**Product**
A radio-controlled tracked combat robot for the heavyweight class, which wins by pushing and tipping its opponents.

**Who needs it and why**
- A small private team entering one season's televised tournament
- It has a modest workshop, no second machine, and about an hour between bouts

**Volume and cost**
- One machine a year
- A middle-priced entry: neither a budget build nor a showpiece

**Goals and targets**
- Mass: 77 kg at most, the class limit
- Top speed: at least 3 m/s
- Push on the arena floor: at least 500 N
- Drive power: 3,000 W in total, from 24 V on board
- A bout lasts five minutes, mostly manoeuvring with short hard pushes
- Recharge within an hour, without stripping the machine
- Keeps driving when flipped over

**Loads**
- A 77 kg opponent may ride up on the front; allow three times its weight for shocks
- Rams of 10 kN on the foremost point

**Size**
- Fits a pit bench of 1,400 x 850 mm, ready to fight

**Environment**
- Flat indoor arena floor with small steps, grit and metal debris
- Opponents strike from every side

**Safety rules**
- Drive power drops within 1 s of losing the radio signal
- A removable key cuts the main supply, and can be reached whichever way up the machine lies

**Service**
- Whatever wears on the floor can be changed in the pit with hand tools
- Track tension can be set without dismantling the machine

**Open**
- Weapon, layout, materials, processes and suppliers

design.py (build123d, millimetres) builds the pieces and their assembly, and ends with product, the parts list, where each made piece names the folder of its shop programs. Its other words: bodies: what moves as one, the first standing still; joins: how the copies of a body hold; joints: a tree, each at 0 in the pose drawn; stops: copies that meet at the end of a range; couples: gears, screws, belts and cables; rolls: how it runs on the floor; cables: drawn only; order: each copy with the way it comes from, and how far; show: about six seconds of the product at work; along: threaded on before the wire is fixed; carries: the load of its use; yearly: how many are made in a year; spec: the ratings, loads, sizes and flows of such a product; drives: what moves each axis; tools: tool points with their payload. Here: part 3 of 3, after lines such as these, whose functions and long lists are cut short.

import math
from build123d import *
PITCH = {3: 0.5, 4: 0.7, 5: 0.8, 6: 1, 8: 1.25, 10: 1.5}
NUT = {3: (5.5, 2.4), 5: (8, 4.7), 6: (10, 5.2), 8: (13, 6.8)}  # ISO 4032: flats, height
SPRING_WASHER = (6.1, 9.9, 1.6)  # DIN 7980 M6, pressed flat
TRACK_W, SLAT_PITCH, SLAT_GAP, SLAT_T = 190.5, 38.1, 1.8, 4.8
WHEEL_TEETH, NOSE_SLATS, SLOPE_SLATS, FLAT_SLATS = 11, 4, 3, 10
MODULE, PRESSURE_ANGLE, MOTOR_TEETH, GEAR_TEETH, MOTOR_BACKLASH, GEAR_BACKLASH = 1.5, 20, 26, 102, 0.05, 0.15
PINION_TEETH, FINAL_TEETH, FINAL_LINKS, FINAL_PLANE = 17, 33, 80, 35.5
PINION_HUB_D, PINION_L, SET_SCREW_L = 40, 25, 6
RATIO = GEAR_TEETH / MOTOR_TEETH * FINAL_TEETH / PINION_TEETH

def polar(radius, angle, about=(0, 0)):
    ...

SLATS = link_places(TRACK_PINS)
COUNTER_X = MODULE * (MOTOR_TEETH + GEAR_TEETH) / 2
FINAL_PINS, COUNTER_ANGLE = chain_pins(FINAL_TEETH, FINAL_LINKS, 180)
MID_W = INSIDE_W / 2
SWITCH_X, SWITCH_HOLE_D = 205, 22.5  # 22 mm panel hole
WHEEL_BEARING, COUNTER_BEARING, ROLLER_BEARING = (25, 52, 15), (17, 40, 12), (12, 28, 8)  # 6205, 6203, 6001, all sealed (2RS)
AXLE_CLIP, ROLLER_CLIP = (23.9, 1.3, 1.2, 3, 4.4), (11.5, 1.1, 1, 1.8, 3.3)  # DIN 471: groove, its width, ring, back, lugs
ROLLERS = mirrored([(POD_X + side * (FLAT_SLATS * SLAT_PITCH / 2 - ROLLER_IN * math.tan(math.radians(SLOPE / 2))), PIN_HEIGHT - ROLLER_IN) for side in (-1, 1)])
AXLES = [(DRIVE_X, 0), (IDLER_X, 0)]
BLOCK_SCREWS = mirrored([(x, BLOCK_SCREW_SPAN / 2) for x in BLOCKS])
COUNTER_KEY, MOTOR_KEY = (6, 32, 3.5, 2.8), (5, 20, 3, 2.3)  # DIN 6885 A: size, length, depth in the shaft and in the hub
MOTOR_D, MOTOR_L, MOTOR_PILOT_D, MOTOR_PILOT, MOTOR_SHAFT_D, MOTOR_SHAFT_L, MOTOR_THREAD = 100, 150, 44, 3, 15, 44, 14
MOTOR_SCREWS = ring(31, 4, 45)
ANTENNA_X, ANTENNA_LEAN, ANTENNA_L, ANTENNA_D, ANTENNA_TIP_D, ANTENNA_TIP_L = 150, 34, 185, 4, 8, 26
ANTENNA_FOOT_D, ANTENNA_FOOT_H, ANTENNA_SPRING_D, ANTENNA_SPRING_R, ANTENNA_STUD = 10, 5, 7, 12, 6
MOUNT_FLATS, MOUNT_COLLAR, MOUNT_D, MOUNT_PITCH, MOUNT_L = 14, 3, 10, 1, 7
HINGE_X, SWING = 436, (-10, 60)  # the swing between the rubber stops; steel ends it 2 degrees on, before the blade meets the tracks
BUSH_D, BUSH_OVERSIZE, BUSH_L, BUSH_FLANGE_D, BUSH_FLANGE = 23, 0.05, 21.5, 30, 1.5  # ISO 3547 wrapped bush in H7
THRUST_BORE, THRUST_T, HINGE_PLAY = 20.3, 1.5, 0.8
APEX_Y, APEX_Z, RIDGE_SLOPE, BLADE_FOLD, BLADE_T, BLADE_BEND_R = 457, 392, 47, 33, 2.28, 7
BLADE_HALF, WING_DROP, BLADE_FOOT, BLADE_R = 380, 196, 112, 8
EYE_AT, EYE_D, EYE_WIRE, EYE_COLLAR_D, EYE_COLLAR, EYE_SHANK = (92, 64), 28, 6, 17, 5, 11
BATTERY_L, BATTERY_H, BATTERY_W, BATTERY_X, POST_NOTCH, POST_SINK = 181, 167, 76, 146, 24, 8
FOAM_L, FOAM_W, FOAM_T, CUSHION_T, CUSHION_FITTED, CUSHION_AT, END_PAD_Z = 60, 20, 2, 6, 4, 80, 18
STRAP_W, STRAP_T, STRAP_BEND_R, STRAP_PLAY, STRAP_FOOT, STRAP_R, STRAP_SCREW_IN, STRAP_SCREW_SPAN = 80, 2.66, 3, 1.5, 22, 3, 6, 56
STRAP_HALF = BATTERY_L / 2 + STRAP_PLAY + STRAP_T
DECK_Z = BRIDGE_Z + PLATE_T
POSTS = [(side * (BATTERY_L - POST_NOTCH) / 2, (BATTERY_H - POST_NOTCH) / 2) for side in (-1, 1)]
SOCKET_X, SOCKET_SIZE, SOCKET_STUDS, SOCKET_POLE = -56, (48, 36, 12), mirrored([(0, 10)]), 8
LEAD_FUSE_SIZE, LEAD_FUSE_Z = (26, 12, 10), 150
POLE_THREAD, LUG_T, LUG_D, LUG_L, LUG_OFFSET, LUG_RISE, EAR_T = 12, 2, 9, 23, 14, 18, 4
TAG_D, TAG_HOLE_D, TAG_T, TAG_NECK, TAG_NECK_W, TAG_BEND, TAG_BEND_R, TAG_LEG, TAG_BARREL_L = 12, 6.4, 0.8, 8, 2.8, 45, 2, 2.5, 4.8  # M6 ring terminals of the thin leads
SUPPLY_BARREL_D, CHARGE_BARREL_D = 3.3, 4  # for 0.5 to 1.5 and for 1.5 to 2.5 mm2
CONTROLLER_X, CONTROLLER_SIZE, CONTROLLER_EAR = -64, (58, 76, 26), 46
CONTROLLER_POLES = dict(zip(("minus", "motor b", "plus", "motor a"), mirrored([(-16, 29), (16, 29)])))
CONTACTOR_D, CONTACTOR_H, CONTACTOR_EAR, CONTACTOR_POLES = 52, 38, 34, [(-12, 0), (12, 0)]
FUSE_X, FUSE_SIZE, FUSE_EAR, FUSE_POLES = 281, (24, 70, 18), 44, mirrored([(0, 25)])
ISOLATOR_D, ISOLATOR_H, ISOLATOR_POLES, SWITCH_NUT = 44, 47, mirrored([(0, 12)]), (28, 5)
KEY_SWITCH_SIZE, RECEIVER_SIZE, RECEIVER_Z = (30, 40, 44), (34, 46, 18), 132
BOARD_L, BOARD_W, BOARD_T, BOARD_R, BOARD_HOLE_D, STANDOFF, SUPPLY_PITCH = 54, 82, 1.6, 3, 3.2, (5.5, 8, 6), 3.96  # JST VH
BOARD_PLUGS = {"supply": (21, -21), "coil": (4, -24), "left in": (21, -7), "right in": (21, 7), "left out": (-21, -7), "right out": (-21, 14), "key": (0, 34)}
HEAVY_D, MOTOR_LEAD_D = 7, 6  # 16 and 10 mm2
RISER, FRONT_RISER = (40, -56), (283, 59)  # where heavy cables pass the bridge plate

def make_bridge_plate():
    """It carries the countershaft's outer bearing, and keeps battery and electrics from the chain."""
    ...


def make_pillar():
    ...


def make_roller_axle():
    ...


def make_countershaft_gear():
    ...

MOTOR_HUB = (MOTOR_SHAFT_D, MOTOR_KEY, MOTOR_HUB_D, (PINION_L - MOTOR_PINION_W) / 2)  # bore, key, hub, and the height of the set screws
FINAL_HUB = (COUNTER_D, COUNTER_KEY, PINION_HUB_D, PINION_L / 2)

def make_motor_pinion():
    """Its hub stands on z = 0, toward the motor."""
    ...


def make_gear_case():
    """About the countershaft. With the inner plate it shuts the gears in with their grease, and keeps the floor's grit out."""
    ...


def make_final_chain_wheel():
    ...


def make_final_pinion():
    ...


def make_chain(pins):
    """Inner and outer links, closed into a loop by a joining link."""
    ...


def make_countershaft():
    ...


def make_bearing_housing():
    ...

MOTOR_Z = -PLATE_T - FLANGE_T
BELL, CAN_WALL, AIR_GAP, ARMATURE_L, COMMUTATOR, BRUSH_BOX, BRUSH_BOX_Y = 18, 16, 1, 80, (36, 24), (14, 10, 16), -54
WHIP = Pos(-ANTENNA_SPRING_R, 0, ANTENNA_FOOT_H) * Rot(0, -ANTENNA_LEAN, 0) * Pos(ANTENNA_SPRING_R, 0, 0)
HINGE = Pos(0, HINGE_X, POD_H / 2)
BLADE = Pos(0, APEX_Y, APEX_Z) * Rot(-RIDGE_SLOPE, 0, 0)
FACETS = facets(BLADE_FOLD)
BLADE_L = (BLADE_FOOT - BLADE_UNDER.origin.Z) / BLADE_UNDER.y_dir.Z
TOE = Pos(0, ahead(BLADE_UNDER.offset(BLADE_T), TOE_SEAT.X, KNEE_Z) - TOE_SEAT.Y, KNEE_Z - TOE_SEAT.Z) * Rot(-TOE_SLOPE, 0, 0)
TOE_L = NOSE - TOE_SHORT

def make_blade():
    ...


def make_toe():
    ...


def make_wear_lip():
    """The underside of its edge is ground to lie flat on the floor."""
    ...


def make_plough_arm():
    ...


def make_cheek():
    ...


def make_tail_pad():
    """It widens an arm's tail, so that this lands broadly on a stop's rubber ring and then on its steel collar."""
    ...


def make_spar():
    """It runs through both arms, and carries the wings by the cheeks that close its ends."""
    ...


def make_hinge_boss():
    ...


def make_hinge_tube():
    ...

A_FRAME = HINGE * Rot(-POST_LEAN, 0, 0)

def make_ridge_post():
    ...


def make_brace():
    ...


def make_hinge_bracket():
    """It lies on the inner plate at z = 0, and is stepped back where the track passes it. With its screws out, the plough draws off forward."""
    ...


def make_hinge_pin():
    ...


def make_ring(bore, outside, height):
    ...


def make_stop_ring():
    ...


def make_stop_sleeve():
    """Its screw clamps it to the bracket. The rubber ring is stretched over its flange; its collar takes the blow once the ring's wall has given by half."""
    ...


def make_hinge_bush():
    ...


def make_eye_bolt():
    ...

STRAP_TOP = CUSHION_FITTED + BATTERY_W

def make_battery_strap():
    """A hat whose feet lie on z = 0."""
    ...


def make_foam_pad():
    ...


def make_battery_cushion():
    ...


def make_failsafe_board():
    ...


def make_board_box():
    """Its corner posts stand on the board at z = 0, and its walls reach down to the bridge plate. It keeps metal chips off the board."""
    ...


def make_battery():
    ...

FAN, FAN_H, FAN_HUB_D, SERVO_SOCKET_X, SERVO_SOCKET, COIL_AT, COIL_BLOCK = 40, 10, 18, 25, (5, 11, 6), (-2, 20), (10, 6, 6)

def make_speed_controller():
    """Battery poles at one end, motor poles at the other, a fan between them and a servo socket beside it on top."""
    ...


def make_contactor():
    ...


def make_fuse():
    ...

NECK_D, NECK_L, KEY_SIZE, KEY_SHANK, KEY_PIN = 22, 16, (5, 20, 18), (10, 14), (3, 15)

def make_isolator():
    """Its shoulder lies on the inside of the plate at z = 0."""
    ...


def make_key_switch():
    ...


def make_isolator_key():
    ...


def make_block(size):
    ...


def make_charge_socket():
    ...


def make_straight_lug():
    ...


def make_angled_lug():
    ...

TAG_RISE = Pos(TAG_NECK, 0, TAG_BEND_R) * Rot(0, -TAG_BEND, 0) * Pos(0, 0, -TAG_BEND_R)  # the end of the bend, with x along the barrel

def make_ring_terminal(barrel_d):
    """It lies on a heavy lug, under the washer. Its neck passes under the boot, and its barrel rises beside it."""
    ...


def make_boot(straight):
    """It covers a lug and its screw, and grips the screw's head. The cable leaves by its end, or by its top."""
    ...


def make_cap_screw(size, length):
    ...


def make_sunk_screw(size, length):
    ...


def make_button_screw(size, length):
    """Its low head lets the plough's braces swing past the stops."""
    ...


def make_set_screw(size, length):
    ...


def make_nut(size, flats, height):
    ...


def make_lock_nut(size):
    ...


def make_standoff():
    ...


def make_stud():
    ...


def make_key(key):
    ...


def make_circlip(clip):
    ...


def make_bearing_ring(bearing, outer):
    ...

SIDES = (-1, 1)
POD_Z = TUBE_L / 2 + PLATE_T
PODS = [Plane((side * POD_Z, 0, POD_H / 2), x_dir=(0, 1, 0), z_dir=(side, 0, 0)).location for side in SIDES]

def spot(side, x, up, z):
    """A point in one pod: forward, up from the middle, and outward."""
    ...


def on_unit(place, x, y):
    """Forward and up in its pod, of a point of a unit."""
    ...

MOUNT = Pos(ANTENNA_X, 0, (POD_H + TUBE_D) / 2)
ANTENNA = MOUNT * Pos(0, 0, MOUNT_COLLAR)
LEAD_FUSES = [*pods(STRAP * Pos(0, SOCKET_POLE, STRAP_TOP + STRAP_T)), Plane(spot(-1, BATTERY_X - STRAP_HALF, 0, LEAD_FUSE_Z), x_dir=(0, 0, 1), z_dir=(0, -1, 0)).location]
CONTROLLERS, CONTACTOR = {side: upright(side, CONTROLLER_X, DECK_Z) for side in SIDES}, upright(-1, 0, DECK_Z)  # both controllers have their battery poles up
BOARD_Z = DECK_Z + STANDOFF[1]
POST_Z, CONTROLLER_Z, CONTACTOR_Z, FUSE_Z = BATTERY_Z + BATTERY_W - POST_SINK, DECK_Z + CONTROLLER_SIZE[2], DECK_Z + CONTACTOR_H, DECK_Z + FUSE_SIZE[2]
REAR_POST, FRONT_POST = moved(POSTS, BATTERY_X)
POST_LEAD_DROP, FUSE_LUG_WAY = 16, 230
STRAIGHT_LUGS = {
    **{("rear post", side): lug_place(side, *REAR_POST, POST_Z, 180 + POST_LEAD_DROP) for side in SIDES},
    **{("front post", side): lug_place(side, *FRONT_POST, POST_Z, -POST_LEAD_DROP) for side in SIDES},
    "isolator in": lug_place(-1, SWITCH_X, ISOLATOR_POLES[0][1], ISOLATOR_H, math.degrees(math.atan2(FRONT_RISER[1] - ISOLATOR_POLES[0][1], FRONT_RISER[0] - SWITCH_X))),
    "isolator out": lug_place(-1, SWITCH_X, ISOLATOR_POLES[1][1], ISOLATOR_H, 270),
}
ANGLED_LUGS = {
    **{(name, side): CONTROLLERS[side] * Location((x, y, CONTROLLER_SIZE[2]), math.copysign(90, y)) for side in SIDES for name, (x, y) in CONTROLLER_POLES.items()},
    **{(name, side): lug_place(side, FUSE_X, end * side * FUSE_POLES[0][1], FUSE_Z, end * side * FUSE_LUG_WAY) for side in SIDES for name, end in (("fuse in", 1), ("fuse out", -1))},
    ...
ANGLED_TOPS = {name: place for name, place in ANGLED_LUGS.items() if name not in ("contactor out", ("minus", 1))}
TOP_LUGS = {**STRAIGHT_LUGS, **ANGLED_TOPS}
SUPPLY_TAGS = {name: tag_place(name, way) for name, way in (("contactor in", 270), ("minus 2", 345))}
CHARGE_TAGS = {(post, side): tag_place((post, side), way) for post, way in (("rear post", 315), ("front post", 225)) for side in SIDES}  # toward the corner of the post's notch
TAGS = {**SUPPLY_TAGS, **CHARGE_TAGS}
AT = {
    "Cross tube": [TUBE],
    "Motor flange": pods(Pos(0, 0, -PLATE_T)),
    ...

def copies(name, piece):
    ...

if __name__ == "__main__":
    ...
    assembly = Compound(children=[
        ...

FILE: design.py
        *copies("Roller axle", make_roller_axle()),  # Roller axle
        *copies("Roller circlip", make_circlip(ROLLER_CLIP)),  # Roller circlip
        *copies("Roller screw", make_sunk_screw(6, 20)),  # Roller screw
        *copies("Motor key", make_key(MOTOR_KEY)),  # Motor key
        *copies("Motor pinion", make_motor_pinion()),  # Motor pinion
        *copies("Motor pinion screw", make_set_screw(5, SET_SCREW_L)),  # Motor pinion screw
        *copies("Gear case", make_gear_case()),  # Gear case
        *copies("Case screw", make_cap_screw(4, 12)),  # Case screw
        *copies("Countershaft gear", make_countershaft_gear()),  # Countershaft gear
        *copies("Countershaft", make_countershaft()),  # Countershaft
        *copies("Countershaft key", make_key(COUNTER_KEY)),  # Countershaft key
        *copies("Final pinion", make_final_pinion()),  # Final pinion
        *copies("Final pinion screw", make_set_screw(6, SET_SCREW_L)),  # Final pinion screw
        *copies("Final chain", make_chain(FINAL_PINS)),  # Final chain
        *copies("Final chain wheel", make_final_chain_wheel()),  # Final chain wheel
        *copies("Chain wheel screw", make_cap_screw(6, 25)),  # Chain wheel screw
        *copies("Bearing housing", make_bearing_housing()),  # Bearing housing
        *copies("Housing screw", make_sunk_screw(5, 20)),  # Housing screw
        *copies("Countershaft bearing inner ring", make_bearing_ring(COUNTER_BEARING, False)),  # Countershaft bearing inner ring
        *copies("Countershaft bearing outer ring", make_bearing_ring(COUNTER_BEARING, True)),  # Countershaft bearing outer ring
        *copies("Pillar", make_pillar()),  # Pillar
        *copies("Pillar screw", make_sunk_screw(6, 20)),  # Pillar screw
        *copies("Bridge plate", make_bridge_plate()),  # Bridge plate
        *copies("Battery", make_battery()),  # Battery
        *copies("Battery cushion", make_battery_cushion()),  # Battery cushion
        *copies("Foam pad", make_foam_pad()),  # Foam pad
        *copies("Battery strap", make_battery_strap()),  # Battery strap
        *copies("Strap screw", make_cap_screw(5, 10)),  # Strap screw
        *copies("Charge socket", make_charge_socket()),  # Charge socket
        *copies("Socket stud", make_stud()),  # Socket stud
        *copies("Socket nut", make_nut(3, *NUT[3])),  # Socket nut
        *copies("Charge fuse", make_block(LEAD_FUSE_SIZE)),  # Charge fuse
        *copies("Lead fuse", make_block(LEAD_FUSE_SIZE)),  # Lead fuse
        *copies("Speed controller", make_speed_controller()),  # Speed controller
        *copies("Controller screw", make_cap_screw(4, 12)),  # Controller screw
        *copies("Contactor", make_contactor()),  # Contactor
        *copies("Contactor screw", make_cap_screw(4, 12)),  # Contactor screw
        *copies("Fuse", make_fuse()),  # Fuse
        *copies("Holder screw", make_cap_screw(4, 12)),  # Holder screw
        *copies("Isolator", make_isolator()),  # Isolator
        *copies("Isolator key", make_isolator_key()),  # Isolator key
        *copies("Key switch", make_key_switch()),  # Key switch
        *copies("Switch nut", make_nut(NECK_D, *SWITCH_NUT)),  # Switch nut
        *copies("Straight lug", make_straight_lug()),  # Straight lug
        *copies("Angled lug", make_angled_lug()),  # Angled lug
        *copies("Supply ring terminal", make_ring_terminal(SUPPLY_BARREL_D)),  # Supply ring terminal
        *copies("Charge ring terminal", make_ring_terminal(CHARGE_BARREL_D)),  # Charge ring terminal
        *copies("Terminal washer", make_ring(*SPRING_WASHER)),  # Terminal washer
        *copies("Terminal screw", make_cap_screw(6, 14)),  # Terminal screw
        *copies("Straight boot", make_boot(True)),  # Straight boot
        *copies("Angled boot", make_boot(False)),  # Angled boot
        *copies("Receiver pad", make_foam_pad()),  # Receiver pad
        *copies("Receiver", make_block(RECEIVER_SIZE)),  # Receiver
        *copies("Board standoff", make_standoff()),  # Board standoff
        *copies("Failsafe board", make_failsafe_board()),  # Failsafe board
        *copies("Hole plug", make_set_screw(4, 6)),  # Hole plug
        *copies("Board box", make_board_box()),  # Board box
        *copies("Board screw", make_cap_screw(3, 30)),  # Board screw
        *copies("Hinge bracket", make_hinge_bracket()),  # Hinge bracket
        *copies("Bracket screw", make_sunk_screw(8, 25)),  # Bracket screw
        *copies("Stop ring", make_stop_ring()),  # Stop ring
        *copies("Stop sleeve", make_stop_sleeve()),  # Stop sleeve
        *copies("Stop screw", make_button_screw(10, 35)),  # Stop screw
        *copies("Hinge pin", make_hinge_pin()),  # Hinge pin
        *copies("Pin screw", make_sunk_screw(8, 25)),  # Pin screw
        *copies("Thrust washer", make_ring(THRUST_BORE, BUSH_FLANGE_D, THRUST_T)),  # Thrust washer
        *copies("Hinge bush", make_hinge_bush()),  # Hinge bush
        *copies("Hinge boss", make_hinge_boss()),  # Hinge boss
        *copies("Hinge tube", make_hinge_tube()),  # Hinge tube
        *copies("Plough arm", make_plough_arm()),  # Plough arm
        *copies("Tail pad", make_tail_pad()),  # Tail pad
        *copies("Spar", make_spar()),  # Spar
        *copies("Cheek", make_cheek()),  # Cheek
        *copies("Ridge post", make_ridge_post()),  # Ridge post
        *copies("Brace", make_brace()),  # Brace
        *copies("Blade", make_blade()),  # Blade
        *copies("Toe", make_toe()),  # Toe
        *copies("Wear lip", make_wear_lip()),  # Wear lip

        *copies("Lip screw", make_sunk_screw(5, 16)),  # Lip screw
        *copies("Lip nut", make_lock_nut(5)),  # Lip nut
        *copies("Eye bolt", make_eye_bolt()),  # Eye bolt
        *copies("Eye nut", make_lock_nut(6)),  # Eye nut
    ])

# ---- Cables. Supply rails:
# 24 V, 150 A rated and 240 A peak: two 12 V 16 Ah pure-lead batteries in series, each with a 200 A fuse at its outer post > isolator > contactor > both controllers.
# They sag 2.3 V at 150 A and give that for over 2 minutes, or 100 A for 5; a whole charge warms the 16 mm2 cable, which bears 150 C, by 70 K at most.
# Each motor, 75 A rated and 120 A at the current limit: its own pod's controller, in 10 mm2. The controllers brake it; there is no encoder.
# 12 V, 20 A: each battery > 25 A fuse > its charge socket, both under the hatch, in 2.5 mm2. The batteries are charged in place, in under an hour.
# 24 V, 0.4 A: the contactor's input > 7.5 A lead fuse > failsafe board (own fuse) > key switch > contactor coil; the return goes to the right controller's minus pole.
# The board's two supply wires are 0.75 mm2. Its plugs for supply, coil and key switch are of three series, so that each fits its own socket only.
# 5 V, 0.05 A: the board's regulator > its microcontroller, and the receiver by its two servo leads. One servo lead goes out to each controller, which feeds its own fan.
# The receiver's screened antenna lead is the tail of the antenna's mount.
# Stop: the isolator's key cuts the 24 V to drives and board; the key switch, or half a second without good pulses, drops the contactor.
# The receiver gives no pulses while it has no signal, so switching the transmitter off drops the contactor too.
# Cable ties bind the leads to pillars and bridge windows, and the barrels of lugs and ring terminals are sleeved; neither is drawn
LOW_ARCH, HIGH_ARCH, THIN_ARCH, RETURN_ARCH, FUSE_ARCH, LINK_REACH, FRONT_REACH, REAR_REACH, ANTENNA_LEVEL = 150, 163, 132, 136, 140, 46, 48, 58, 122
POST_LEVEL, ISOLATOR_LEVEL, UNDER_BRIDGE = POST_Z + LUG_D / 2, ISOLATOR_H + LUG_D / 2, 60


def lead(d, colour, *corners):
    """A cable through its corners, each rounded to a little over three diameters."""
    ways = [(b - a).normalized() for a, b in zip(corners, corners[1:])]
    through = [(corners[0], ways[0])]
    for corner, before, after in zip(corners[1:], ways, ways[1:]):
        half = math.radians(before.get_angle(after)) / 2
        reach, inward = 3.1 * d * math.tan(half), (after - before).normalized()
        through += [(corner - before * reach, before), (corner + inward * reach * math.tan(half / 2), (before + after).normalized()), (corner + after * reach, after)]
    through.append((corners[-1], ways[-1]))
    spaced = [entry for entry, following in zip(through, through[1:]) if (following[0] - entry[0]).length > 1] + through[-1:]
    return {"d": d, "finish": colour + " rubber", "through": [["frame", list(at), list(way)] for at, way in spaced]}


def straight(name, reach):
    """From a straight lug's barrel to a corner in line with it."""
    return [(STRAIGHT_LUGS[name] * Pos(x, 0, LUG_D / 2)).position for x in (LUG_L, reach)]


def level(point, z):
    return Vector(math.copysign(POD_Z + z, point.X), point.Y, point.Z)


def angled(name, z):
    """From an angled lug's barrel outward to a corner at the level z."""
    mouth = (ANGLED_LUGS[name] * Pos(LUG_OFFSET, 0, LUG_RISE)).position
    return [mouth, level(mouth, z)]


def tagged(name, z):
    """From a ring terminal's barrel to a corner in line with it, at the level z."""
    mouth = TAGS[name] * TAG_RISE * Pos(TAG_LEG + TAG_BARREL_L, 0, (SUPPLY_BARREL_D if name in SUPPLY_TAGS else CHARGE_BARREL_D) / 2)
    reach = (POD_Z + z - abs(mouth.position.X)) / math.sin(math.radians(TAG_BEND))
    return [mouth.position, (mouth * Pos(reach, 0, 0)).position]


LANES = {  # the ways through ducts and tube, over and under the motors: forward and up
    "link": polar(REAR_REACH, 180 + POST_LEAD_DROP, REAR_POST), "antenna": (0, 56), "supply": (3, 60), "coil": (-6, 56), "servo": (-12, 55),
    "plus": (13, -56), "minus": (-13, -56), "far motor pole": (3.5, -55), "near motor pole": (-3.5, -55),
}


def lane(side, name, z):
    return spot(side, *LANES[name], z)


def plug(name, z, pin=0):
    x, up = BOARD_PLUGS[name]
    return [spot(1, x, up + pin, level) for level in (z, BOARD_Z + BOARD_T)]


def servo_socket(side, z):
    return [spot(side, *on_unit(CONTROLLERS[side], SERVO_SOCKET_X, 0), level) for level in (z, CONTROLLER_Z + SERVO_SOCKET[2])]


def fuse_end(k, end, beyond=0):
    """A point on the line of a lead fuse's two tails."""
    return (LEAD_FUSES[k] * Pos(end * (LEAD_FUSE_SIZE[0] / 2 + beyond), 0, LEAD_FUSE_SIZE[2] / 2)).position


def charge_leads(side):
    """From the socket to both posts of one battery; the plus lead goes through its fuse."""
    for pole, x, post in ((1, BATTERY_X + 26, "rear post"), (-1, BATTERY_X + 40, "front post")):
        start = spot(side, SOCKET_END, pole * SOCKET_POLE, SOCKET_LEVEL)
        onward = [spot(side, x, up, SOCKET_LEVEL) for up in (pole * SOCKET_POLE, STRAP_W / 2 + 10)] + tagged((post, side), SOCKET_LEVEL)[::-1]
        yield from [lead(3, "red", start, fuse_end(side > 0, -1)), lead(3, "red", fuse_end(side > 0, 1), *onward)] if pole == side else [lead(3, "black", start, *onward)]


def motor_leads(side):
    """The pole that lies nearer the duct takes the lower arch."""
    for name, colour in (("motor a", "yellow"), ("motor b", "blue")):
        way, z = ("near motor pole", LOW_ARCH) if side * CONTROLLER_POLES[name][0] > 0 else ("far motor pole", HIGH_ARCH)
        yield lead(MOTOR_LEAD_D, colour, lane(side, way, MOTOR_Z - MOTOR_L + BRUSH_BOX[2] + 2), lane(side, way, z), *angled((name, side), z)[::-1])


SOCKET_LEVEL = DECK_Z + STRAP_TOP + STRAP_T + LEAD_FUSE_SIZE[2] / 2
SOCKET_END, RECEIVER_BACK = BATTERY_X + SOCKET_X + SOCKET_SIZE[0] / 2, BATTERY_X - STRAP_HALF - FOAM_T - RECEIVER_SIZE[2]
COIL = on_unit(CONTACTOR, *COIL_AT)
WINDING = [ANTENNA * Pos(ANTENNA_SPRING_D / 2 + 1, 0, ANTENNA_FOOT_H), *[ANTENNA * WHIP * Rot(0, 0, 90 * k) * Location((ANTENNA_D / 2 + 1, 0, 10 * k), (-25, 0, 0)) for k in range(1, 11)]]
CABLES = [
    lead(HEAVY_D, "black", *straight(("rear post", 1), REAR_REACH), *straight(("rear post", -1), REAR_REACH)[::-1]),
    *[lead(HEAVY_D, colour, *straight(("front post", side), FRONT_REACH), *angled(("fuse in", side), POST_LEVEL)[::-1]) for side, colour in zip(SIDES, ("red", "black"))],
    lead(HEAVY_D, "red", *angled(("fuse out", -1), FUSE_ARCH), spot(-1, *FRONT_RISER, FUSE_ARCH), spot(-1, *FRONT_RISER, ISOLATOR_LEVEL), straight("isolator in", LINK_REACH)[0]),
    lead(HEAVY_D, "red", *straight("isolator out", LINK_REACH), spot(-1, *RISER, ISOLATOR_LEVEL), spot(-1, *RISER, HIGH_ARCH), *angled("contactor in", HIGH_ARCH)[::-1]),
    lead(HEAVY_D, "red", *angled("contactor out", HIGH_ARCH), *angled(("plus", -1), HIGH_ARCH)[::-1]),
    lead(HEAVY_D, "red", *angled("contactor out 2", HIGH_ARCH), lane(-1, "plus", HIGH_ARCH), lane(1, "plus", LOW_ARCH), *angled(("plus", 1), LOW_ARCH)[::-1]),
    lead(HEAVY_D, "black", *angled(("minus", -1), LOW_ARCH), lane(-1, "minus", FUSE_ARCH), lane(1, "minus", FUSE_ARCH), *angled(("minus", 1), LOW_ARCH)[::-1]),
    lead(HEAVY_D, "black", *angled(("fuse out", 1), FUSE_ARCH), *[spot(1, FRONT_RISER[0], -FRONT_RISER[1], z) for z in (FUSE_ARCH, UNDER_BRIDGE)], spot(1, *RISER, UNDER_BRIDGE),
         spot(1, *RISER, HIGH_ARCH), *angled("minus 2", HIGH_ARCH)[::-1]),
    *motor_leads(-1), *motor_leads(1),
    lead(4, "grey", spot(-1, *COIL, CONTACTOR_Z + COIL_BLOCK[2]), spot(-1, *COIL, LOW_ARCH), lane(-1, "coil", LOW_ARCH), lane(1, "coil", FUSE_ARCH), *plug("coil", FUSE_ARCH)),
    lead(2, "red", *tagged("contactor in", LEAD_FUSE_Z), fuse_end(2, -1, 18), fuse_end(2, -1)),
    lead(2, "red", fuse_end(2, 1), fuse_end(2, 1, 12), lane(-1, "supply", LEAD_FUSE_Z), lane(1, "supply", LOW_ARCH), *plug("supply", LOW_ARCH, -SUPPLY_PITCH / 2)),
    lead(2, "black", *tagged("minus 2", RETURN_ARCH), *plug("supply", RETURN_ARCH, SUPPLY_PITCH / 2)),
    lead(3, "white", *servo_socket(-1, THIN_ARCH)[::-1], lane(-1, "servo", THIN_ARCH), lane(1, "servo", THIN_ARCH), *plug("left out", THIN_ARCH)),
    lead(3, "white", *servo_socket(1, THIN_ARCH)[::-1], *plug("right out", THIN_ARCH)),
    *[lead(3, "white", spot(1, RECEIVER_BACK, BOARD_PLUGS[name][1], THIN_ARCH), *plug(name, THIN_ARCH)) for name in ("left in", "right in")],
    lead(4, "grey", spot(1, SWITCH_X, 10, KEY_SWITCH_SIZE[2]), spot(1, SWITCH_X, 10, UNDER_BRIDGE), spot(1, COUNTER_X + 60, -RISER[1], UNDER_BRIDGE), spot(1, RISER[0], -RISER[1], UNDER_BRIDGE),
         spot(1, RISER[0], -RISER[1], THIN_ARCH), *plug("key", THIN_ARCH)),
    lead(1.8, "green", spot(1, RECEIVER_BACK + 8, RECEIVER_SIZE[0] / 2, ANTENNA_LEVEL), spot(1, RECEIVER_BACK + 8, 30, ANTENNA_LEVEL), lane(1, "antenna", ANTENNA_LEVEL), lane(1, "antenna", ANTENNA_X - POD_Z),
         (MOUNT * Pos(0, 0, -MOUNT_L)).position),
    {"d": 2, "finish": "#7fae9a rubber", "through": [["frame", list(turn.position), list(turn.z_axis.direction)] for turn in WINDING]},
    *charge_leads(-1), *charge_leads(1),
]


# ---- Names of copies
def every(*pieces):
    return [f"{piece}-{k + 1}" for piece in pieces for k in range(len(AT[piece]))]


def place_of(copy):
    piece, _, number = copy.rpartition("-")
    return AT[piece][int(number) - 1]


def of(side, *pieces):
    """The copies on the left (-1) or on the right (1)."""
    return [copy for copy in every(*pieces) if side * place_of(copy).position.X > 0]


def about(side, point, *pieces):
    """The copies in one pod that stand on the axis through a point."""
    axis = (PODS[side > 0] * Pos(*point)).position
    return [copy for copy in of(side, *pieces) if math.hypot(place_of(copy).position.Y - axis.Y, place_of(copy).position.Z - axis.Z) < 1]


# ---- Order of assembly
def put(names, way, travel=60):
    return {"put": names, "from": list(way), "travel": travel}


def along_z(names, travel=60, back=False):
    """Each copy comes in along its own z; those that come the same way share a step."""
    ways = {}
    for copy in names:
        ways.setdefault(tuple(round(v, 5) for v in place_of(copy).z_axis.direction * (-1 if back else 1)), []).append(copy)
    return [put(group, way, travel) for way, group in ways.items()]


def group(name, first, *steps):
    return {"group": name, "steps": [{"put": first}, *steps]}


def wheel_steps(side, point, name, wheel, bearing, axle, clip, *extras):
    """A wheel takes its bearings, the axle is pushed through them and clipped, and the whole is stood in the inner plate."""
    inner, outer = [about(side, point, f"{bearing} {which} ring") for which in ("inner", "outer")]
    return [group(name, about(side, point, wheel), put([inner[0], outer[0]], (-side, 0, 0)), put([inner[1], outer[1]], (side, 0, 0)),
                  put(about(side, point, axle), (-side, 0, 0), 200), put(about(side, point, clip), (side, 0, 0)), *extras), put(["@" + name], (side, 0, 0), 200)]


def track_wheel_steps(side, k, name, *extras):
    """Each jack screw takes its block and its nut on the bench, and is then screwed into the axle."""
    jacks = [step for block, screw, nut in zip(*[of(side, piece)[k::2] for piece in ("Tension block", "Jack screw", "Jack nut")])
             for step in (group(block.lower(), [block], *along_z([screw], 80), *along_z([nut], 80)), put(["@" + block.lower()], place_of(screw).z_axis.direction))]
    return wheel_steps(side, AXLES[k], name, "Track wheel", "Wheel bearing", "Wheel axle", "Axle circlip", *extras, *jacks)


def motor_steps(side, word):
    return [group(word + " motor", of(side, "Motor case", "Motor armature"), *along_z(of(side, "Motor key")), *along_z(of(side, "Motor pinion")), *along_z(of(side, "Motor pinion screw"), 12),
                  put(of(side, "Motor flange"), (side, 0, 0), 140), *along_z(of(side, "Motor screw"))),
            put([f"@{word} motor"], (side, 0, 0), 200), *along_z(of(side, "Tube screw"), 30)]


def wall_steps(side, word):
    """An inner plate with all that is screwed to it from the gap."""
    out, gap = (side, 0, 0), (-side, 0, 0)
    half = lambda piece: of(side, piece)[:len(of(side, piece)) // 2]
    rollers = [step for k, point in enumerate(ROLLERS) for step in wheel_steps(side, point, f"{word} roller {k + 1}", "Roller", "Roller bearing", "Roller axle", "Roller circlip")]
    return [group(word + " wall", of(side, "Inner plate"), put(half("Bearing housing"), out), put(half("Housing screw"), gap),
                  put(of(side, "Isolator", "Isolator key", "Key switch"), out), put(of(side, "Switch nut"), gap),
                  put(of(side, "Pillar", "Spacer"), out), put(half("Pillar screw") + half("Spacer screw"), gap), *rollers, put(half("Roller screw"), gap)),
            put([f"@{word} wall"], out, 200), put(of(side, "Flange screw"), out, 200), put(of(side, "Cable duct"), out, 200)]


def named(names, *kinds):
    """The copies that stand at these terminals."""
    return [f"{piece}-{list(places).index(name) + 1}" for name in names for piece, places in kinds if name in places]


def wired(*names):
    """Lugs are laid on their poles one after the other, and ring terminals on top of them; they are screwed down and covered."""
    stacked = named(names, ("Straight lug", STRAIGHT_LUGS), ("Angled lug", ANGLED_LUGS)) + named(names, ("Supply ring terminal", SUPPLY_TAGS), ("Charge ring terminal", CHARGE_TAGS))
    lugs = [step for lug in stacked for step in along_z([lug], 30)]
    return lugs + [step for kinds in ([("Terminal washer", TOP_LUGS)], [("Terminal screw", TOP_LUGS)], [("Straight boot", STRAIGHT_LUGS), ("Angled boot", ANGLED_TOPS)]) for step in along_z(named(names, *kinds), 30)]


def pod_steps(side, word):
    out, gap = (side, 0, 0), (-side, 0, 0)
    half = lambda piece: of(side, piece)[len(of(side, piece)) // 2:]
    if side < 0:
        electrics, terminals = [put(["Contactor-1"], out), *along_z(every("Contactor screw"))], ["contactor in", "contactor out", "contactor out 2"]
    else:
        electrics, terminals = [put(every(piece), out) for piece in ("Hole plug", "Board standoff")], ["minus 2"]
    return [
        group(word + " countershaft", of(side, "Countershaft"), *along_z(of(side, "Countershaft key")), put(of(side, "Countershaft gear"), out), put(of(side, "Gear case"), out),
              put(of(side, "Final pinion"), out), *along_z(of(side, "Final pinion screw")),
              *[put(list(rings), way) for rings, way in zip(zip(of(side, "Countershaft bearing inner ring"), of(side, "Countershaft bearing outer ring")), (gap, out))]),
        put([f"@{word} countershaft"], out, 200), put(of(side, "Case screw"), out, 200),
        *track_wheel_steps(side, 0, word + " drive wheel", put(of(side, "Final chain wheel"), gap, 90), *along_z(of(side, "Chain wheel screw"))),
        {"put": of(side, "Final chain"), "in_place": "opened"},  # at the joining link
        *(wired("isolator in", "isolator out") if side < 0 else []),
        group(word + " bridge", of(side, "Bridge plate"), put(half("Bearing housing"), gap), put(half("Housing screw"), out),
              put(of(side, "Speed controller"), out), put(of(side, "Controller screw"), out), put(of(side, "Fuse"), out), put(of(side, "Holder screw"), out), *electrics, put(of(side, "Battery cushion"), out)),
        put([f"@{word} bridge"], out, 150), put(half("Pillar screw"), out, 120), *wired(*[(name, side) for name in (*CONTROLLER_POLES, "fuse in", "fuse out")], *terminals),
        *([put(every(piece), out, 120) for piece in ("Failsafe board", "Board box", "Board screw")] if side > 0 else []),  # the box comes down over the plugs
        *track_wheel_steps(side, 1, word + " idler"), put(of(side, "Block screw")[:len(BLOCK_SCREWS)], gap),
        *along_z(of(side, "Foam pad")[:4], 20), put(of(side, "Battery"), out, 120),
        group(word + " strap", of(side, "Battery strap"), put(of(side, "Socket stud"), gap), put(of(side, "Charge socket"), out), put(of(side, "Socket nut"), out),
              *along_z(of(side, "Charge fuse", "Lead fuse") + of(side, "Foam pad")[4:], 20)),
        put([f"@{word} strap"], out, 120), put(of(side, "Strap screw"), out, 120), *wired(("rear post", side), ("front post", side)),
        *([*along_z(["Receiver pad-1"], 5), {"put": ["Receiver-1"], "path": [[0, -1, 0], [80, 0, 0]]}] if side > 0 else []),
        put(of(side, "Outer plate"), out), put(half("Spacer screw") + half("Roller screw") + half("Block screw"), out),
        *along_z(of(side, "Slide rail")), *along_z(of(side, "Rail screw")),
        {"put": of(side, "Track"), "in_place": "opened"}, *along_z(of(side, "Tread pad", "Access pad"), 20),  # the pads are glued to the open chain on the bench, beforehand
        put(of(side, "Hatch"), out), put(of(side, "Hatch screw"), out),
    ]


def bracket_steps(side, word):
    """A bracket takes its stops, and is screwed to the end of the hinge pin."""
    stops = [step for sleeve, rubber in zip(of(side, "Stop sleeve"), of(side, "Stop ring")) for step in (group(sleeve.lower(), [sleeve], put([rubber], (-side, 0, 0))), put(["@" + sleeve.lower()], (-side, 0, 0)))]
    return [group(word + " bracket", of(side, "Hinge bracket"), *stops, *along_z(of(side, "Stop screw"))),
            put([f"@{word} bracket"], (side, 0, 0)), *along_z(of(side, "Pin screw"))]


PLOUGH = group(
    "plough", ["Hinge tube-1"], *along_z(every("Hinge boss")), *along_z(every("Ridge post")), *[put(of(side, piece), (side, 0, 0)) for piece in ("Plough arm", "Tail pad") for side in SIDES],
    put(["Spar-1"], (1, 0, 0), 560), *[put(of(side, "Cheek"), (side, 0, 0)) for side in SIDES],
    *[put([brace], A_FRAME.y_axis.direction) for brace in every("Brace")], *along_z(every("Blade")), *along_z(every("Toe")),
    *[step for piece in ("Hinge bush", "Wear lip", "Lip screw", "Lip nut", "Eye bolt", "Eye nut") for step in along_z(every(piece), 30)],
    put(["Hinge pin-1"], (1, 0, 0), 350), *along_z(every("Thrust washer")),
    *[step for side, word in zip(SIDES, ("left", "right")) for step in bracket_steps(side, word)])
# The cables lie in the tube with their lugs on, and the flanges' open channels slide along them. Their ends are then fed one by one through the plates' holes and the ducts,
# whose bore of 40 x 16 passes a lug; the order shows the lugs only
ORDER = [
    {"put": ["Cross tube-1"]}, *along_z(every("Antenna mount")), *motor_steps(-1, "left"), *motor_steps(1, "right"), *wall_steps(-1, "left"), *wall_steps(1, "right"),
    *pod_steps(-1, "left"), *pod_steps(1, "right"), PLOUGH, put(["@plough"], (0, 1, 0), 160), *along_z(every("Bracket screw"), 30),
    put(every("Antenna foot", "Antenna whip", "Antenna tip"), (0, 0, 1)),
]

# ---- What turns in each pod
BODIES, JOINTS, COUPLES, DRIVES = {"frame": ["Cross tube-1"]}, [], [], []
MOTOR_TORQUE, MOTOR_PEAK, MOTOR_RPM, EFFICIENCY = 3.6, 5.8, 4000, 0.9  # N m at 75 A and at 120 A; gears and chain together
for side, word in zip(SIDES, ("left", "right")):
    one = lambda piece: of(side, piece)[0]
    turning = {
        "track": (AXLES[0], about(side, AXLES[0], "Track wheel", "Wheel bearing outer ring") + of(side, "Final chain wheel", "Chain wheel screw")),
        "countershaft": ((COUNTER_X, 0), of(side, "Countershaft", "Countershaft key", "Countershaft gear", "Final pinion", "Final pinion screw", "Countershaft bearing inner ring")),
        "motor": ((0, 0), of(side, "Motor armature", "Motor key", "Motor pinion", "Motor pinion screw")),
        "idler": (AXLES[1], about(side, AXLES[1], "Track wheel", "Wheel bearing outer ring")),
        **{f"roller {k + 1}": (point, about(side, point, "Roller", "Roller bearing outer ring")) for k, point in enumerate(ROLLERS)},
    }
    for name, (point, members) in turning.items():
        BODIES[f"{word} {name}"] = members
        JOINTS.append({"name": f"{word} {name}", "type": "hinge", "on": "frame", "moves": f"{word} {name}", "at": list((PODS[side > 0] * Pos(*point, MID_W)).position), "axis": [-1, 0, 0]})
    COUPLES += [
        {"follows": word + " countershaft", "drive": word + " track", "between": [one("Final pinion"), one("Final chain wheel")], "belt": one("Final chain")},
        {"follows": word + " motor", "drive": word + " countershaft", "ratio": -GEAR_TEETH / MOTOR_TEETH, "between": [one("Motor pinion"), one("Countershaft gear")]},
        *[{"follows": f"{word} {name}", "drive": word + " track", "between": [turning[name][1][0], one("Track wheel")], "belt": one("Track")} for name in list(turning)[3:]],
    ]
    DRIVES.append({"joint": word + " track", "by": [one("Motor case"), one("Motor armature")], "rated": round(MOTOR_TORQUE * RATIO * EFFICIENCY, 1), "peak": round(MOTOR_PEAK * RATIO * EFFICIENCY, 1),
                   "speed": round(6 * MOTOR_RPM / RATIO)})
BODIES["plough"] = every("Blade", "Toe", "Hinge tube", "Hinge boss", "Hinge bush", "Plough arm", "Tail pad", "Spar", "Cheek", "Ridge post", "Brace", "Wear lip", "Lip screw", "Lip nut", "Eye bolt", "Eye nut")
JOINTS.append({"name": "plough", "type": "hinge", "on": "frame", "moves": "plough", "at": list(HINGE.position), "axis": [1, 0, 0], "range": list(SWING), "holds_by": "load"})
BODIES["isolator key"] = every("Isolator key")
JOINTS.append({"name": "isolator", "type": "hinge", "on": "frame", "moves": "isolator key", "at": list(AT["Isolator key"][0].position), "axis": [1, 0, 0], "range": [0, 90], "holds_by": ["Isolator-1", "Isolator key-1"]})


def paired(first, second, how):
    return [[a, b, how] for a, b in zip(first, second)]


def twice(names):
    return [name for name in names for _ in range(2)]


# Screws in metal that have no lock nut, spring washer or nylon patch are set with medium threadlocker, which is not listed
JOINS = [
    *[[pad, of(side, "Track")[0], "glue"] for side in SIDES for pad in of(side, "Tread pad", "Access pad")],
    *paired(every("Wheel bearing outer ring"), twice(every("Track wheel")), "press"),
    *paired(every("Roller bearing outer ring"), twice(every("Roller")), "press"),
    *paired(every("Countershaft bearing inner ring"), twice(every("Countershaft")), "press"),  # on the bench, with a sleeve on the inner ring
    *paired(every("Socket stud"), twice(every("Battery strap")), "press"),
    *paired(every("Battery cushion"), twice(every("Bridge plate")), "glue"),
    *[join for side in SIDES for join in paired(of(side, "Foam pad"), of(side, "Spacer")[2:] + twice(of(side, "Battery strap")), "glue")],
    *paired(every("Charge fuse", "Lead fuse"), every("Battery strap") + ["Battery strap-1"], "glue"),
    *paired(every("Straight boot", "Angled boot"), every("Terminal screw"), "press"),
    ["Receiver pad-1", "Battery strap-2", "glue"], ["Receiver-1", "Receiver pad-1", "glue"],
    *paired(every("Hinge bush"), every("Hinge boss"), "press"), *paired(every("Stop ring"), every("Stop sleeve"), "glue"),
    # The plough's frame, blade and toe are preheated and TIG welded in a jig.
    *paired(every("Hinge boss"), twice(["Hinge tube-1"]), "weld"), *paired(every("Plough arm"), every("Hinge boss"), "weld"), *paired(every("Tail pad"), every("Plough arm"), "weld"),
    *[[rib, other, "weld"] for rib in every("Plough arm", "Cheek") for other in every("Spar", "Blade", "Toe")], ["Toe-1", "Blade-1", "weld"],
    *paired(every("Brace"), every("Plough arm"), "weld"), *paired(every("Brace"), twice(["Ridge post-1"]), "weld"), ["Ridge post-1", "Hinge tube-1", "weld"], ["Ridge post-1", "Blade-1", "weld"],
]


def run(distance):
    """Both tracks and the robot, for so many millimetres over the floor."""
    turn = 360 * distance / (WHEEL_TEETH * SLAT_PITCH)
    return {"roll": distance, "left track": turn, "right track": turn}


# ---- Pieces
def made(name, material, finish):
    return {name: {"folder": name.lower().replace(" ", "_"), "material": material, "finish": finish}}


def standard(size, *names, finish="blackened steel"):
    return {name: {"bought": size, "finish": finish} for name in names}


def unit(name, what, material, finish, grams, threads=()):
    return {name: {"bought": what, "material": material, "finish": finish, "grams": grams, **({"threads": list(threads)} if threads else {})}}


def circlip(name, what, grams):
    return {name: {**unit(name, what, "spring steel", "blackened steel", grams)[name], "flexible": True}}


def thread(male, d, start, end, pitch=None):
    return {"male": male, "d": d, "pitch": pitch or PITCH[d], "from": list(start), "to": list(end)}


def pole_threads(points, z):
    return [thread(False, 6, (x, y, z), (x, y, z - POLE_THREAD)) for x, y in points]


def pinion_threads(bore, key, hub_d, z):
    return [thread(False, key[0], (*polar(hub_d / 2, angle), z), (*polar(bore / 2, angle), z)) for angle in (0, 90)]


AL, HARD_AL, SHEET_AL, STEEL, ALLOY_STEEL, WEAR_STEEL = "aluminium 6061-T6", "aluminium 7075-T6", "aluminium 5052-H32", "structural steel S355", "alloy steel 42CrMo4", "wear steel 450 HB"
ANODISED, HARD_ANODISED, PLOUGH_PAINT = "#33363b anodised aluminium", "#6b675c anodised aluminium", "#36332f paint"
NECK_THREAD = thread(True, NECK_D, (0, 0, 0), (0, 0, -NECK_L), 1.5)
MOTOR = "permanent-magnet DC motor 24 V 1500 W, 4000 rpm, 100 x 150"
WHIP_ANTENNA = "helical whip antenna 200 mm on a spring foot, M6"
ISOLATOR = "battery isolator switch 24 V 250 A with removable key"
PIECES = {
    **made("Cross tube", AL, "aluminium"), **made("Motor flange", AL, "aluminium"),
    **made("Inner plate", AL, ANODISED), **made("Outer plate", AL, ANODISED), **made("Hatch", SHEET_AL, "#17181a paint"),
    **made("Spacer", AL, "aluminium"), **made("Slide rail", "HDPE", "black plastic"), **made("Bridge plate", AL, "aluminium"), **made("Pillar", AL, "aluminium"),
    **made("Tread pad", "rubber NR", "#242424 rubber"), **made("Access pad", "rubber NR", "#242424 rubber"), **made("Cable duct", "PA12", "white plastic"),
    **made("Track wheel", AL, "aluminium"), **made("Roller", "acetal (POM)", "black plastic"),
    **made("Wheel axle", HARD_AL, "aluminium"), **made("Roller axle", HARD_AL, "aluminium"), **made("Tension block", AL, "aluminium"),
    **made("Countershaft gear", HARD_AL, HARD_ANODISED), **made("Final chain wheel", HARD_AL, HARD_ANODISED), **made("Countershaft", ALLOY_STEEL, "blackened steel"),
    **made("Bearing housing", AL, "aluminium"), **made("Gear case", "PA12", "white plastic"),
    **made("Battery strap", SHEET_AL, "aluminium"), **made("Foam pad", "foam", "dark grey foam"), "Receiver pad": made("Foam pad", "foam", "dark grey foam")["Foam pad"],
    **made("Battery cushion", "foam", "dark grey foam"), **made("Failsafe board", "FR4", "green plastic"), **made("Board box", "PA12", "white plastic"),
    **made("Hinge bracket", AL, ANODISED), **made("Hinge pin", "hardened shaft steel", "steel"), **made("Stop ring", "rubber NR", "black rubber"), **made("Stop sleeve", STEEL, "blackened steel"),
    **made("Hinge boss", STEEL, PLOUGH_PAINT), **made("Hinge tube", ALLOY_STEEL, PLOUGH_PAINT), **made("Plough arm", WEAR_STEEL, PLOUGH_PAINT), **made("Blade", WEAR_STEEL, PLOUGH_PAINT),
    **made("Toe", WEAR_STEEL, PLOUGH_PAINT), **made("Cheek", WEAR_STEEL, PLOUGH_PAINT), **made("Tail pad", STEEL, PLOUGH_PAINT), **made("Spar", STEEL, PLOUGH_PAINT),
    **made("Ridge post", ALLOY_STEEL, "bright steel"), **made("Brace", ALLOY_STEEL, "bright steel"), **made("Wear lip", WEAR_STEEL, "blackened steel"),
    # The builder drills one slat for the key.
    **unit("Track", f"slat-top conveyor chain 821-K750, {len(SLATS) * SLAT_PITCH:.0f} mm long, double hinge, {TRACK_W} wide, pitch {SLAT_PITCH}, nylon with stainless pins", "PA6", "#a8a8a4 plastic", 3300),
    **unit("Motor case", MOTOR, "steel", "black paint", 3400, [thread(False, 6, (x, y, 0), (x, y, -MOTOR_THREAD)) for x, y in MOTOR_SCREWS]), **unit("Motor armature", MOTOR, "steel", "steel", 1900),
    **unit("Motor pinion", f"spur gear module {MODULE}, {MOTOR_TEETH} teeth, bore 15, keyway 5", "steel C45", "steel", 164, pinion_threads(*MOTOR_HUB)),
    **unit("Final pinion", f"sprocket 06B-1, {PINION_TEETH} teeth, bore 20, keyway 6", "steel C45", "steel", 205, pinion_threads(*FINAL_HUB)),
    **unit("Final chain", f"roller chain 06B-1, simplex, {FINAL_LINKS} pitches", "steel", "grey steel", 312),
    **unit("Motor key", "parallel key DIN6885 A 5 x 5 x 20, steel C45", "steel C45", "bright steel", 3.7), **unit("Countershaft key", "parallel key DIN6885 A 6 x 6 x 32, steel C45", "steel C45", "bright steel", 8.7),
    **circlip("Axle circlip", "shaft circlip DIN 471 25 x 1.2, groove 23.9 x 1.3", 1.8), **circlip("Roller circlip", "shaft circlip DIN 471 12 x 1, groove 11.5 x 1.1", 0.5),
    **unit("Hinge bush", "flanged composite bush 20 x 23 x 21.5, flange 30", "mild steel strip with sintered bronze and PTFE lining", "bronze", 20),
    **unit("Thrust washer", "hardened thrust washer 20 x 30 x 1.5", "steel", "steel", 4.5),
    **unit("Jack screw", "socket cap screw M8 x 65, 12.9, fully threaded, with nylon locking patch", "steel", "blackened steel", 30, [thread(True, 8, (0, 0, 0), (0, 0, -65))]),
    **unit("Eye bolt", "shouldered ring screw M6 x 11, ring 28 outside, zinc-plated", "steel", "zinc steel", 25, [thread(True, 6, (0, 0, 0), (0, 0, -EYE_SHANK))]),
    **unit("Antenna mount", "insulated antenna mount M10 x 1, with an M6 socket and a screened tail", "brass", "nickel", 7,
           [thread(True, MOUNT_D, (0, 0, 0), (0, 0, -MOUNT_L), MOUNT_PITCH), thread(False, 6, (0, 0, MOUNT_COLLAR), (0, 0, MOUNT_COLLAR - ANTENNA_STUD - 1))]),
    **unit("Antenna foot", WHIP_ANTENNA, "stainless steel", "stainless steel", 6, [thread(True, 6, (0, 0, 0), (0, 0, -ANTENNA_STUD))]),
    **unit("Antenna whip", WHIP_ANTENNA, "glass fibre", "dark grey plastic", 4), **unit("Antenna tip", WHIP_ANTENNA, "PVC", "black plastic", 2),
    **unit("Battery", "high-rate pure-lead AGM battery 12 V 16 Ah, 7.5 milliohm, 181 x 76 x 167", "ABS", "dark grey plastic", 6100, pole_threads(POSTS, BATTERY_W - POST_SINK)),
    **unit("Speed controller", "reversing motor speed controller 24 V 120 A with current limit and fan, servo pulse input", "ABS", "black plastic", 180, pole_threads(CONTROLLER_POLES.values(), CONTROLLER_SIZE[2])),
    **unit("Contactor", "DC contactor 200 A continuous, 600 A surge, coil 24 V 8 W", "PBT", "grey plastic", 260, pole_threads(CONTACTOR_POLES, CONTACTOR_H)),
    **unit("Fuse", "bolt-down fuse 32 V 200 A in its holder", "PBT", "black plastic", 70, pole_threads(FUSE_POLES, FUSE_SIZE[2])),
    **unit("Lead fuse", "in-line blade fuse 32 V 7.5 A in its holder", "PA6", "black plastic", 6), **unit("Charge fuse", "in-line blade fuse 32 V 25 A in its holder", "PA6", "black plastic", 6),
    **unit("Isolator", ISOLATOR, "PA6", "black plastic", 130, [NECK_THREAD, *pole_threads(ISOLATOR_POLES, ISOLATOR_H)]), **unit("Isolator key", ISOLATOR, "PA6", "red plastic", 8),
    **unit("Key switch", "panel key switch 22 mm, maintained, 1 NO, 24 V 5 A", "PA6", "black plastic", 70, [NECK_THREAD]),
    **unit("Switch nut", "panel nut M22 x 1.5", "brass", "nickel", 12, [thread(False, NECK_D, (0, 0, 0), (0, 0, SWITCH_NUT[1]), 1.5)]),
    **unit("Receiver", "PCM radio receiver 75 MHz, 4 channels, with a no-pulse failsafe set to 0.3 s, 5 V 30 mA", "ABS", "black plastic", 30),
    **unit("Charge socket", "keyed two-pole battery connector 12 V 50 A", "PC", "red plastic", 25),
    **unit("Straight lug", "crimp cable lug 16 mm2, M6", "copper", "tin", 6), **unit("Angled lug", "crimp cable lug 10 to 16 mm2, M6, 90 degrees", "copper", "tin", 7),
    **unit("Supply ring terminal", "crimp ring terminal M6, 0.5 to 1.5 mm2, 45 degrees", "copper", "tin", 0.9),
    **unit("Charge ring terminal", "crimp ring terminal M6, 1.5 to 2.5 mm2, 45 degrees", "copper", "tin", 1.1),
    **unit("Straight boot", "push-on terminal boot for a straight M6 lug", "TPE", "red rubber", 2), **unit("Angled boot", "push-on terminal boot for a 90 degree M6 lug", "TPE", "red rubber", 2),
    **unit("Terminal washer", "spring lock washer M6, DIN 7980, square section, 6.1 x 9.9 x 1.6", "zinc steel", "zinc steel", 0.6),
    **unit("Board standoff", "brass board pillar M3, 8 high, with a stud of 6", "brass", "brass", 1.7,
           [thread(True, 3, (0, 0, 0), (0, 0, -STANDOFF[2])), thread(False, 3, (0, 0, STANDOFF[1]), (0, 0, STANDOFF[1] - STANDOFF[2]))]),
    **standard("BEARING 6205", "Wheel bearing inner ring", "Wheel bearing outer ring", finish="steel"),
    **standard("BEARING 6203", "Countershaft bearing inner ring", "Countershaft bearing outer ring", finish="steel"),
    **standard("BEARING 6001", "Roller bearing inner ring", "Roller bearing outer ring", finish="steel"),
    **standard("ISO10642 M5x12", "Tube screw", "Hatch screw"), **standard("ISO10642 M5x16", "Lip screw"), **standard("ISO10642 M5x20", "Housing screw"),
    **standard("ISO10642 M6x20", "Spacer screw", "Block screw", "Roller screw", "Pillar screw"), **standard("ISO10642 M8x20", "Flange screw"),
    **standard("ISO10642 M8x25", "Bracket screw", "Pin screw"),
    **standard("ISO4762 M3x30", "Board screw"), **standard("ISO4026 M4x6", "Hole plug"), **standard("ISO4762 M4x12", "Controller screw", "Contactor screw", "Holder screw", "Case screw"), **standard("ISO4762 M5x10", "Strap screw"),
    **standard("ISO4762 M5x20", "Rail screw"), **standard("ISO4762 M6x25", "Chain wheel screw"), **standard("ISO4762 M6x35", "Motor screw"), **standard("ISO7380 M10x35", "Stop screw"),
    **standard("ISO4026 M5x6", "Motor pinion screw"), **standard("ISO4026 M6x6", "Final pinion screw"), **standard("STUD M3x18", "Socket stud", finish="zinc steel"),
    **standard("ISO4032 M3", "Socket nut", finish="zinc steel"), **standard("ISO7040 M5", "Lip nut", finish="zinc steel"), **standard("ISO7040 M6", "Eye nut", finish="zinc steel"),
    **standard("ISO4762 M6x14", "Terminal screw", finish="zinc steel"), **standard("ISO7040 M8", "Jack nut", finish="zinc steel"),
}

OPPONENT_KG, SHOCK, RAM_NEWTONS, STOP_MOMENT = 77, 3, 10000, 420  # N m: the opponent on the nose while the plough hangs on its stops
LOAD_POINT = (BLADE * Pos(0, BLADE_L * 2 / 3, BLADE_BEND_R + BLADE_T)).position
WING_POINT = (BLADE * FACETS[1] * Pos(BLADE_HALF * 2 / 3, BLADE_L * 2 / 3, BLADE_T)).position
RAM_POINT = (TOE * Pos(0, TOE_L, BLADE_BEND_R + BLADE_T)).position

product = {
    "name": "Tracked combat robot",
    "yearly": 1,
    "pieces": PIECES,
    "bodies": BODIES,
    "joins": JOINS,
    "joints": JOINTS,
    "stops": [{"joint": "plough", "at": SWING[0], "between": ["Plough arm-2", "Stop ring-3"]}, {"joint": "plough", "at": SWING[1], "between": ["Plough arm-2", "Stop ring-4"]}],
    "couples": COUPLES,
    "drives": DRIVES,
    "rolls": {"along": [0, 1, 0], "wheels": []},
    "tools": [{"on": "Blade-1", "at": list(LOAD_POINT), "payload_kg": OPPONENT_KG}],
    # The opponent rides on the blade; the lip on the floor and the hinge share its weight.
    "carries": [{"on": ["Blade-1"], "newtons": round(9.81 * OPPONENT_KG)}],
    "cables": CABLES,
    "order": ORDER,
    "show": [
        {"move": run(700), "seconds": 1.6},
        {"move": {**run(900), "plough": 45}, "seconds": 1.2},
        {"move": {"plough": 0}, "seconds": 0.6},
        {"move": run(0), "seconds": 2.2},
    ],
    "spec": {
        "grams": 77000,
        "size": [748, 1238, None],
        "volts": 24,
        "watts": 3000,
        "loads": [{"on": "Blade-1", "newtons": round(9.81 * OPPONENT_KG * SHOCK), "way": [0, 0, -1], "at": list(point)} for point in (LOAD_POINT, WING_POINT)]
        + [{"on": "Toe-1", "newtons": RAM_NEWTONS, "way": [0, -1, 0], "at": list(RAM_POINT)}, {"joint": "plough", "newton_metres": STOP_MOMENT}],
    },
}
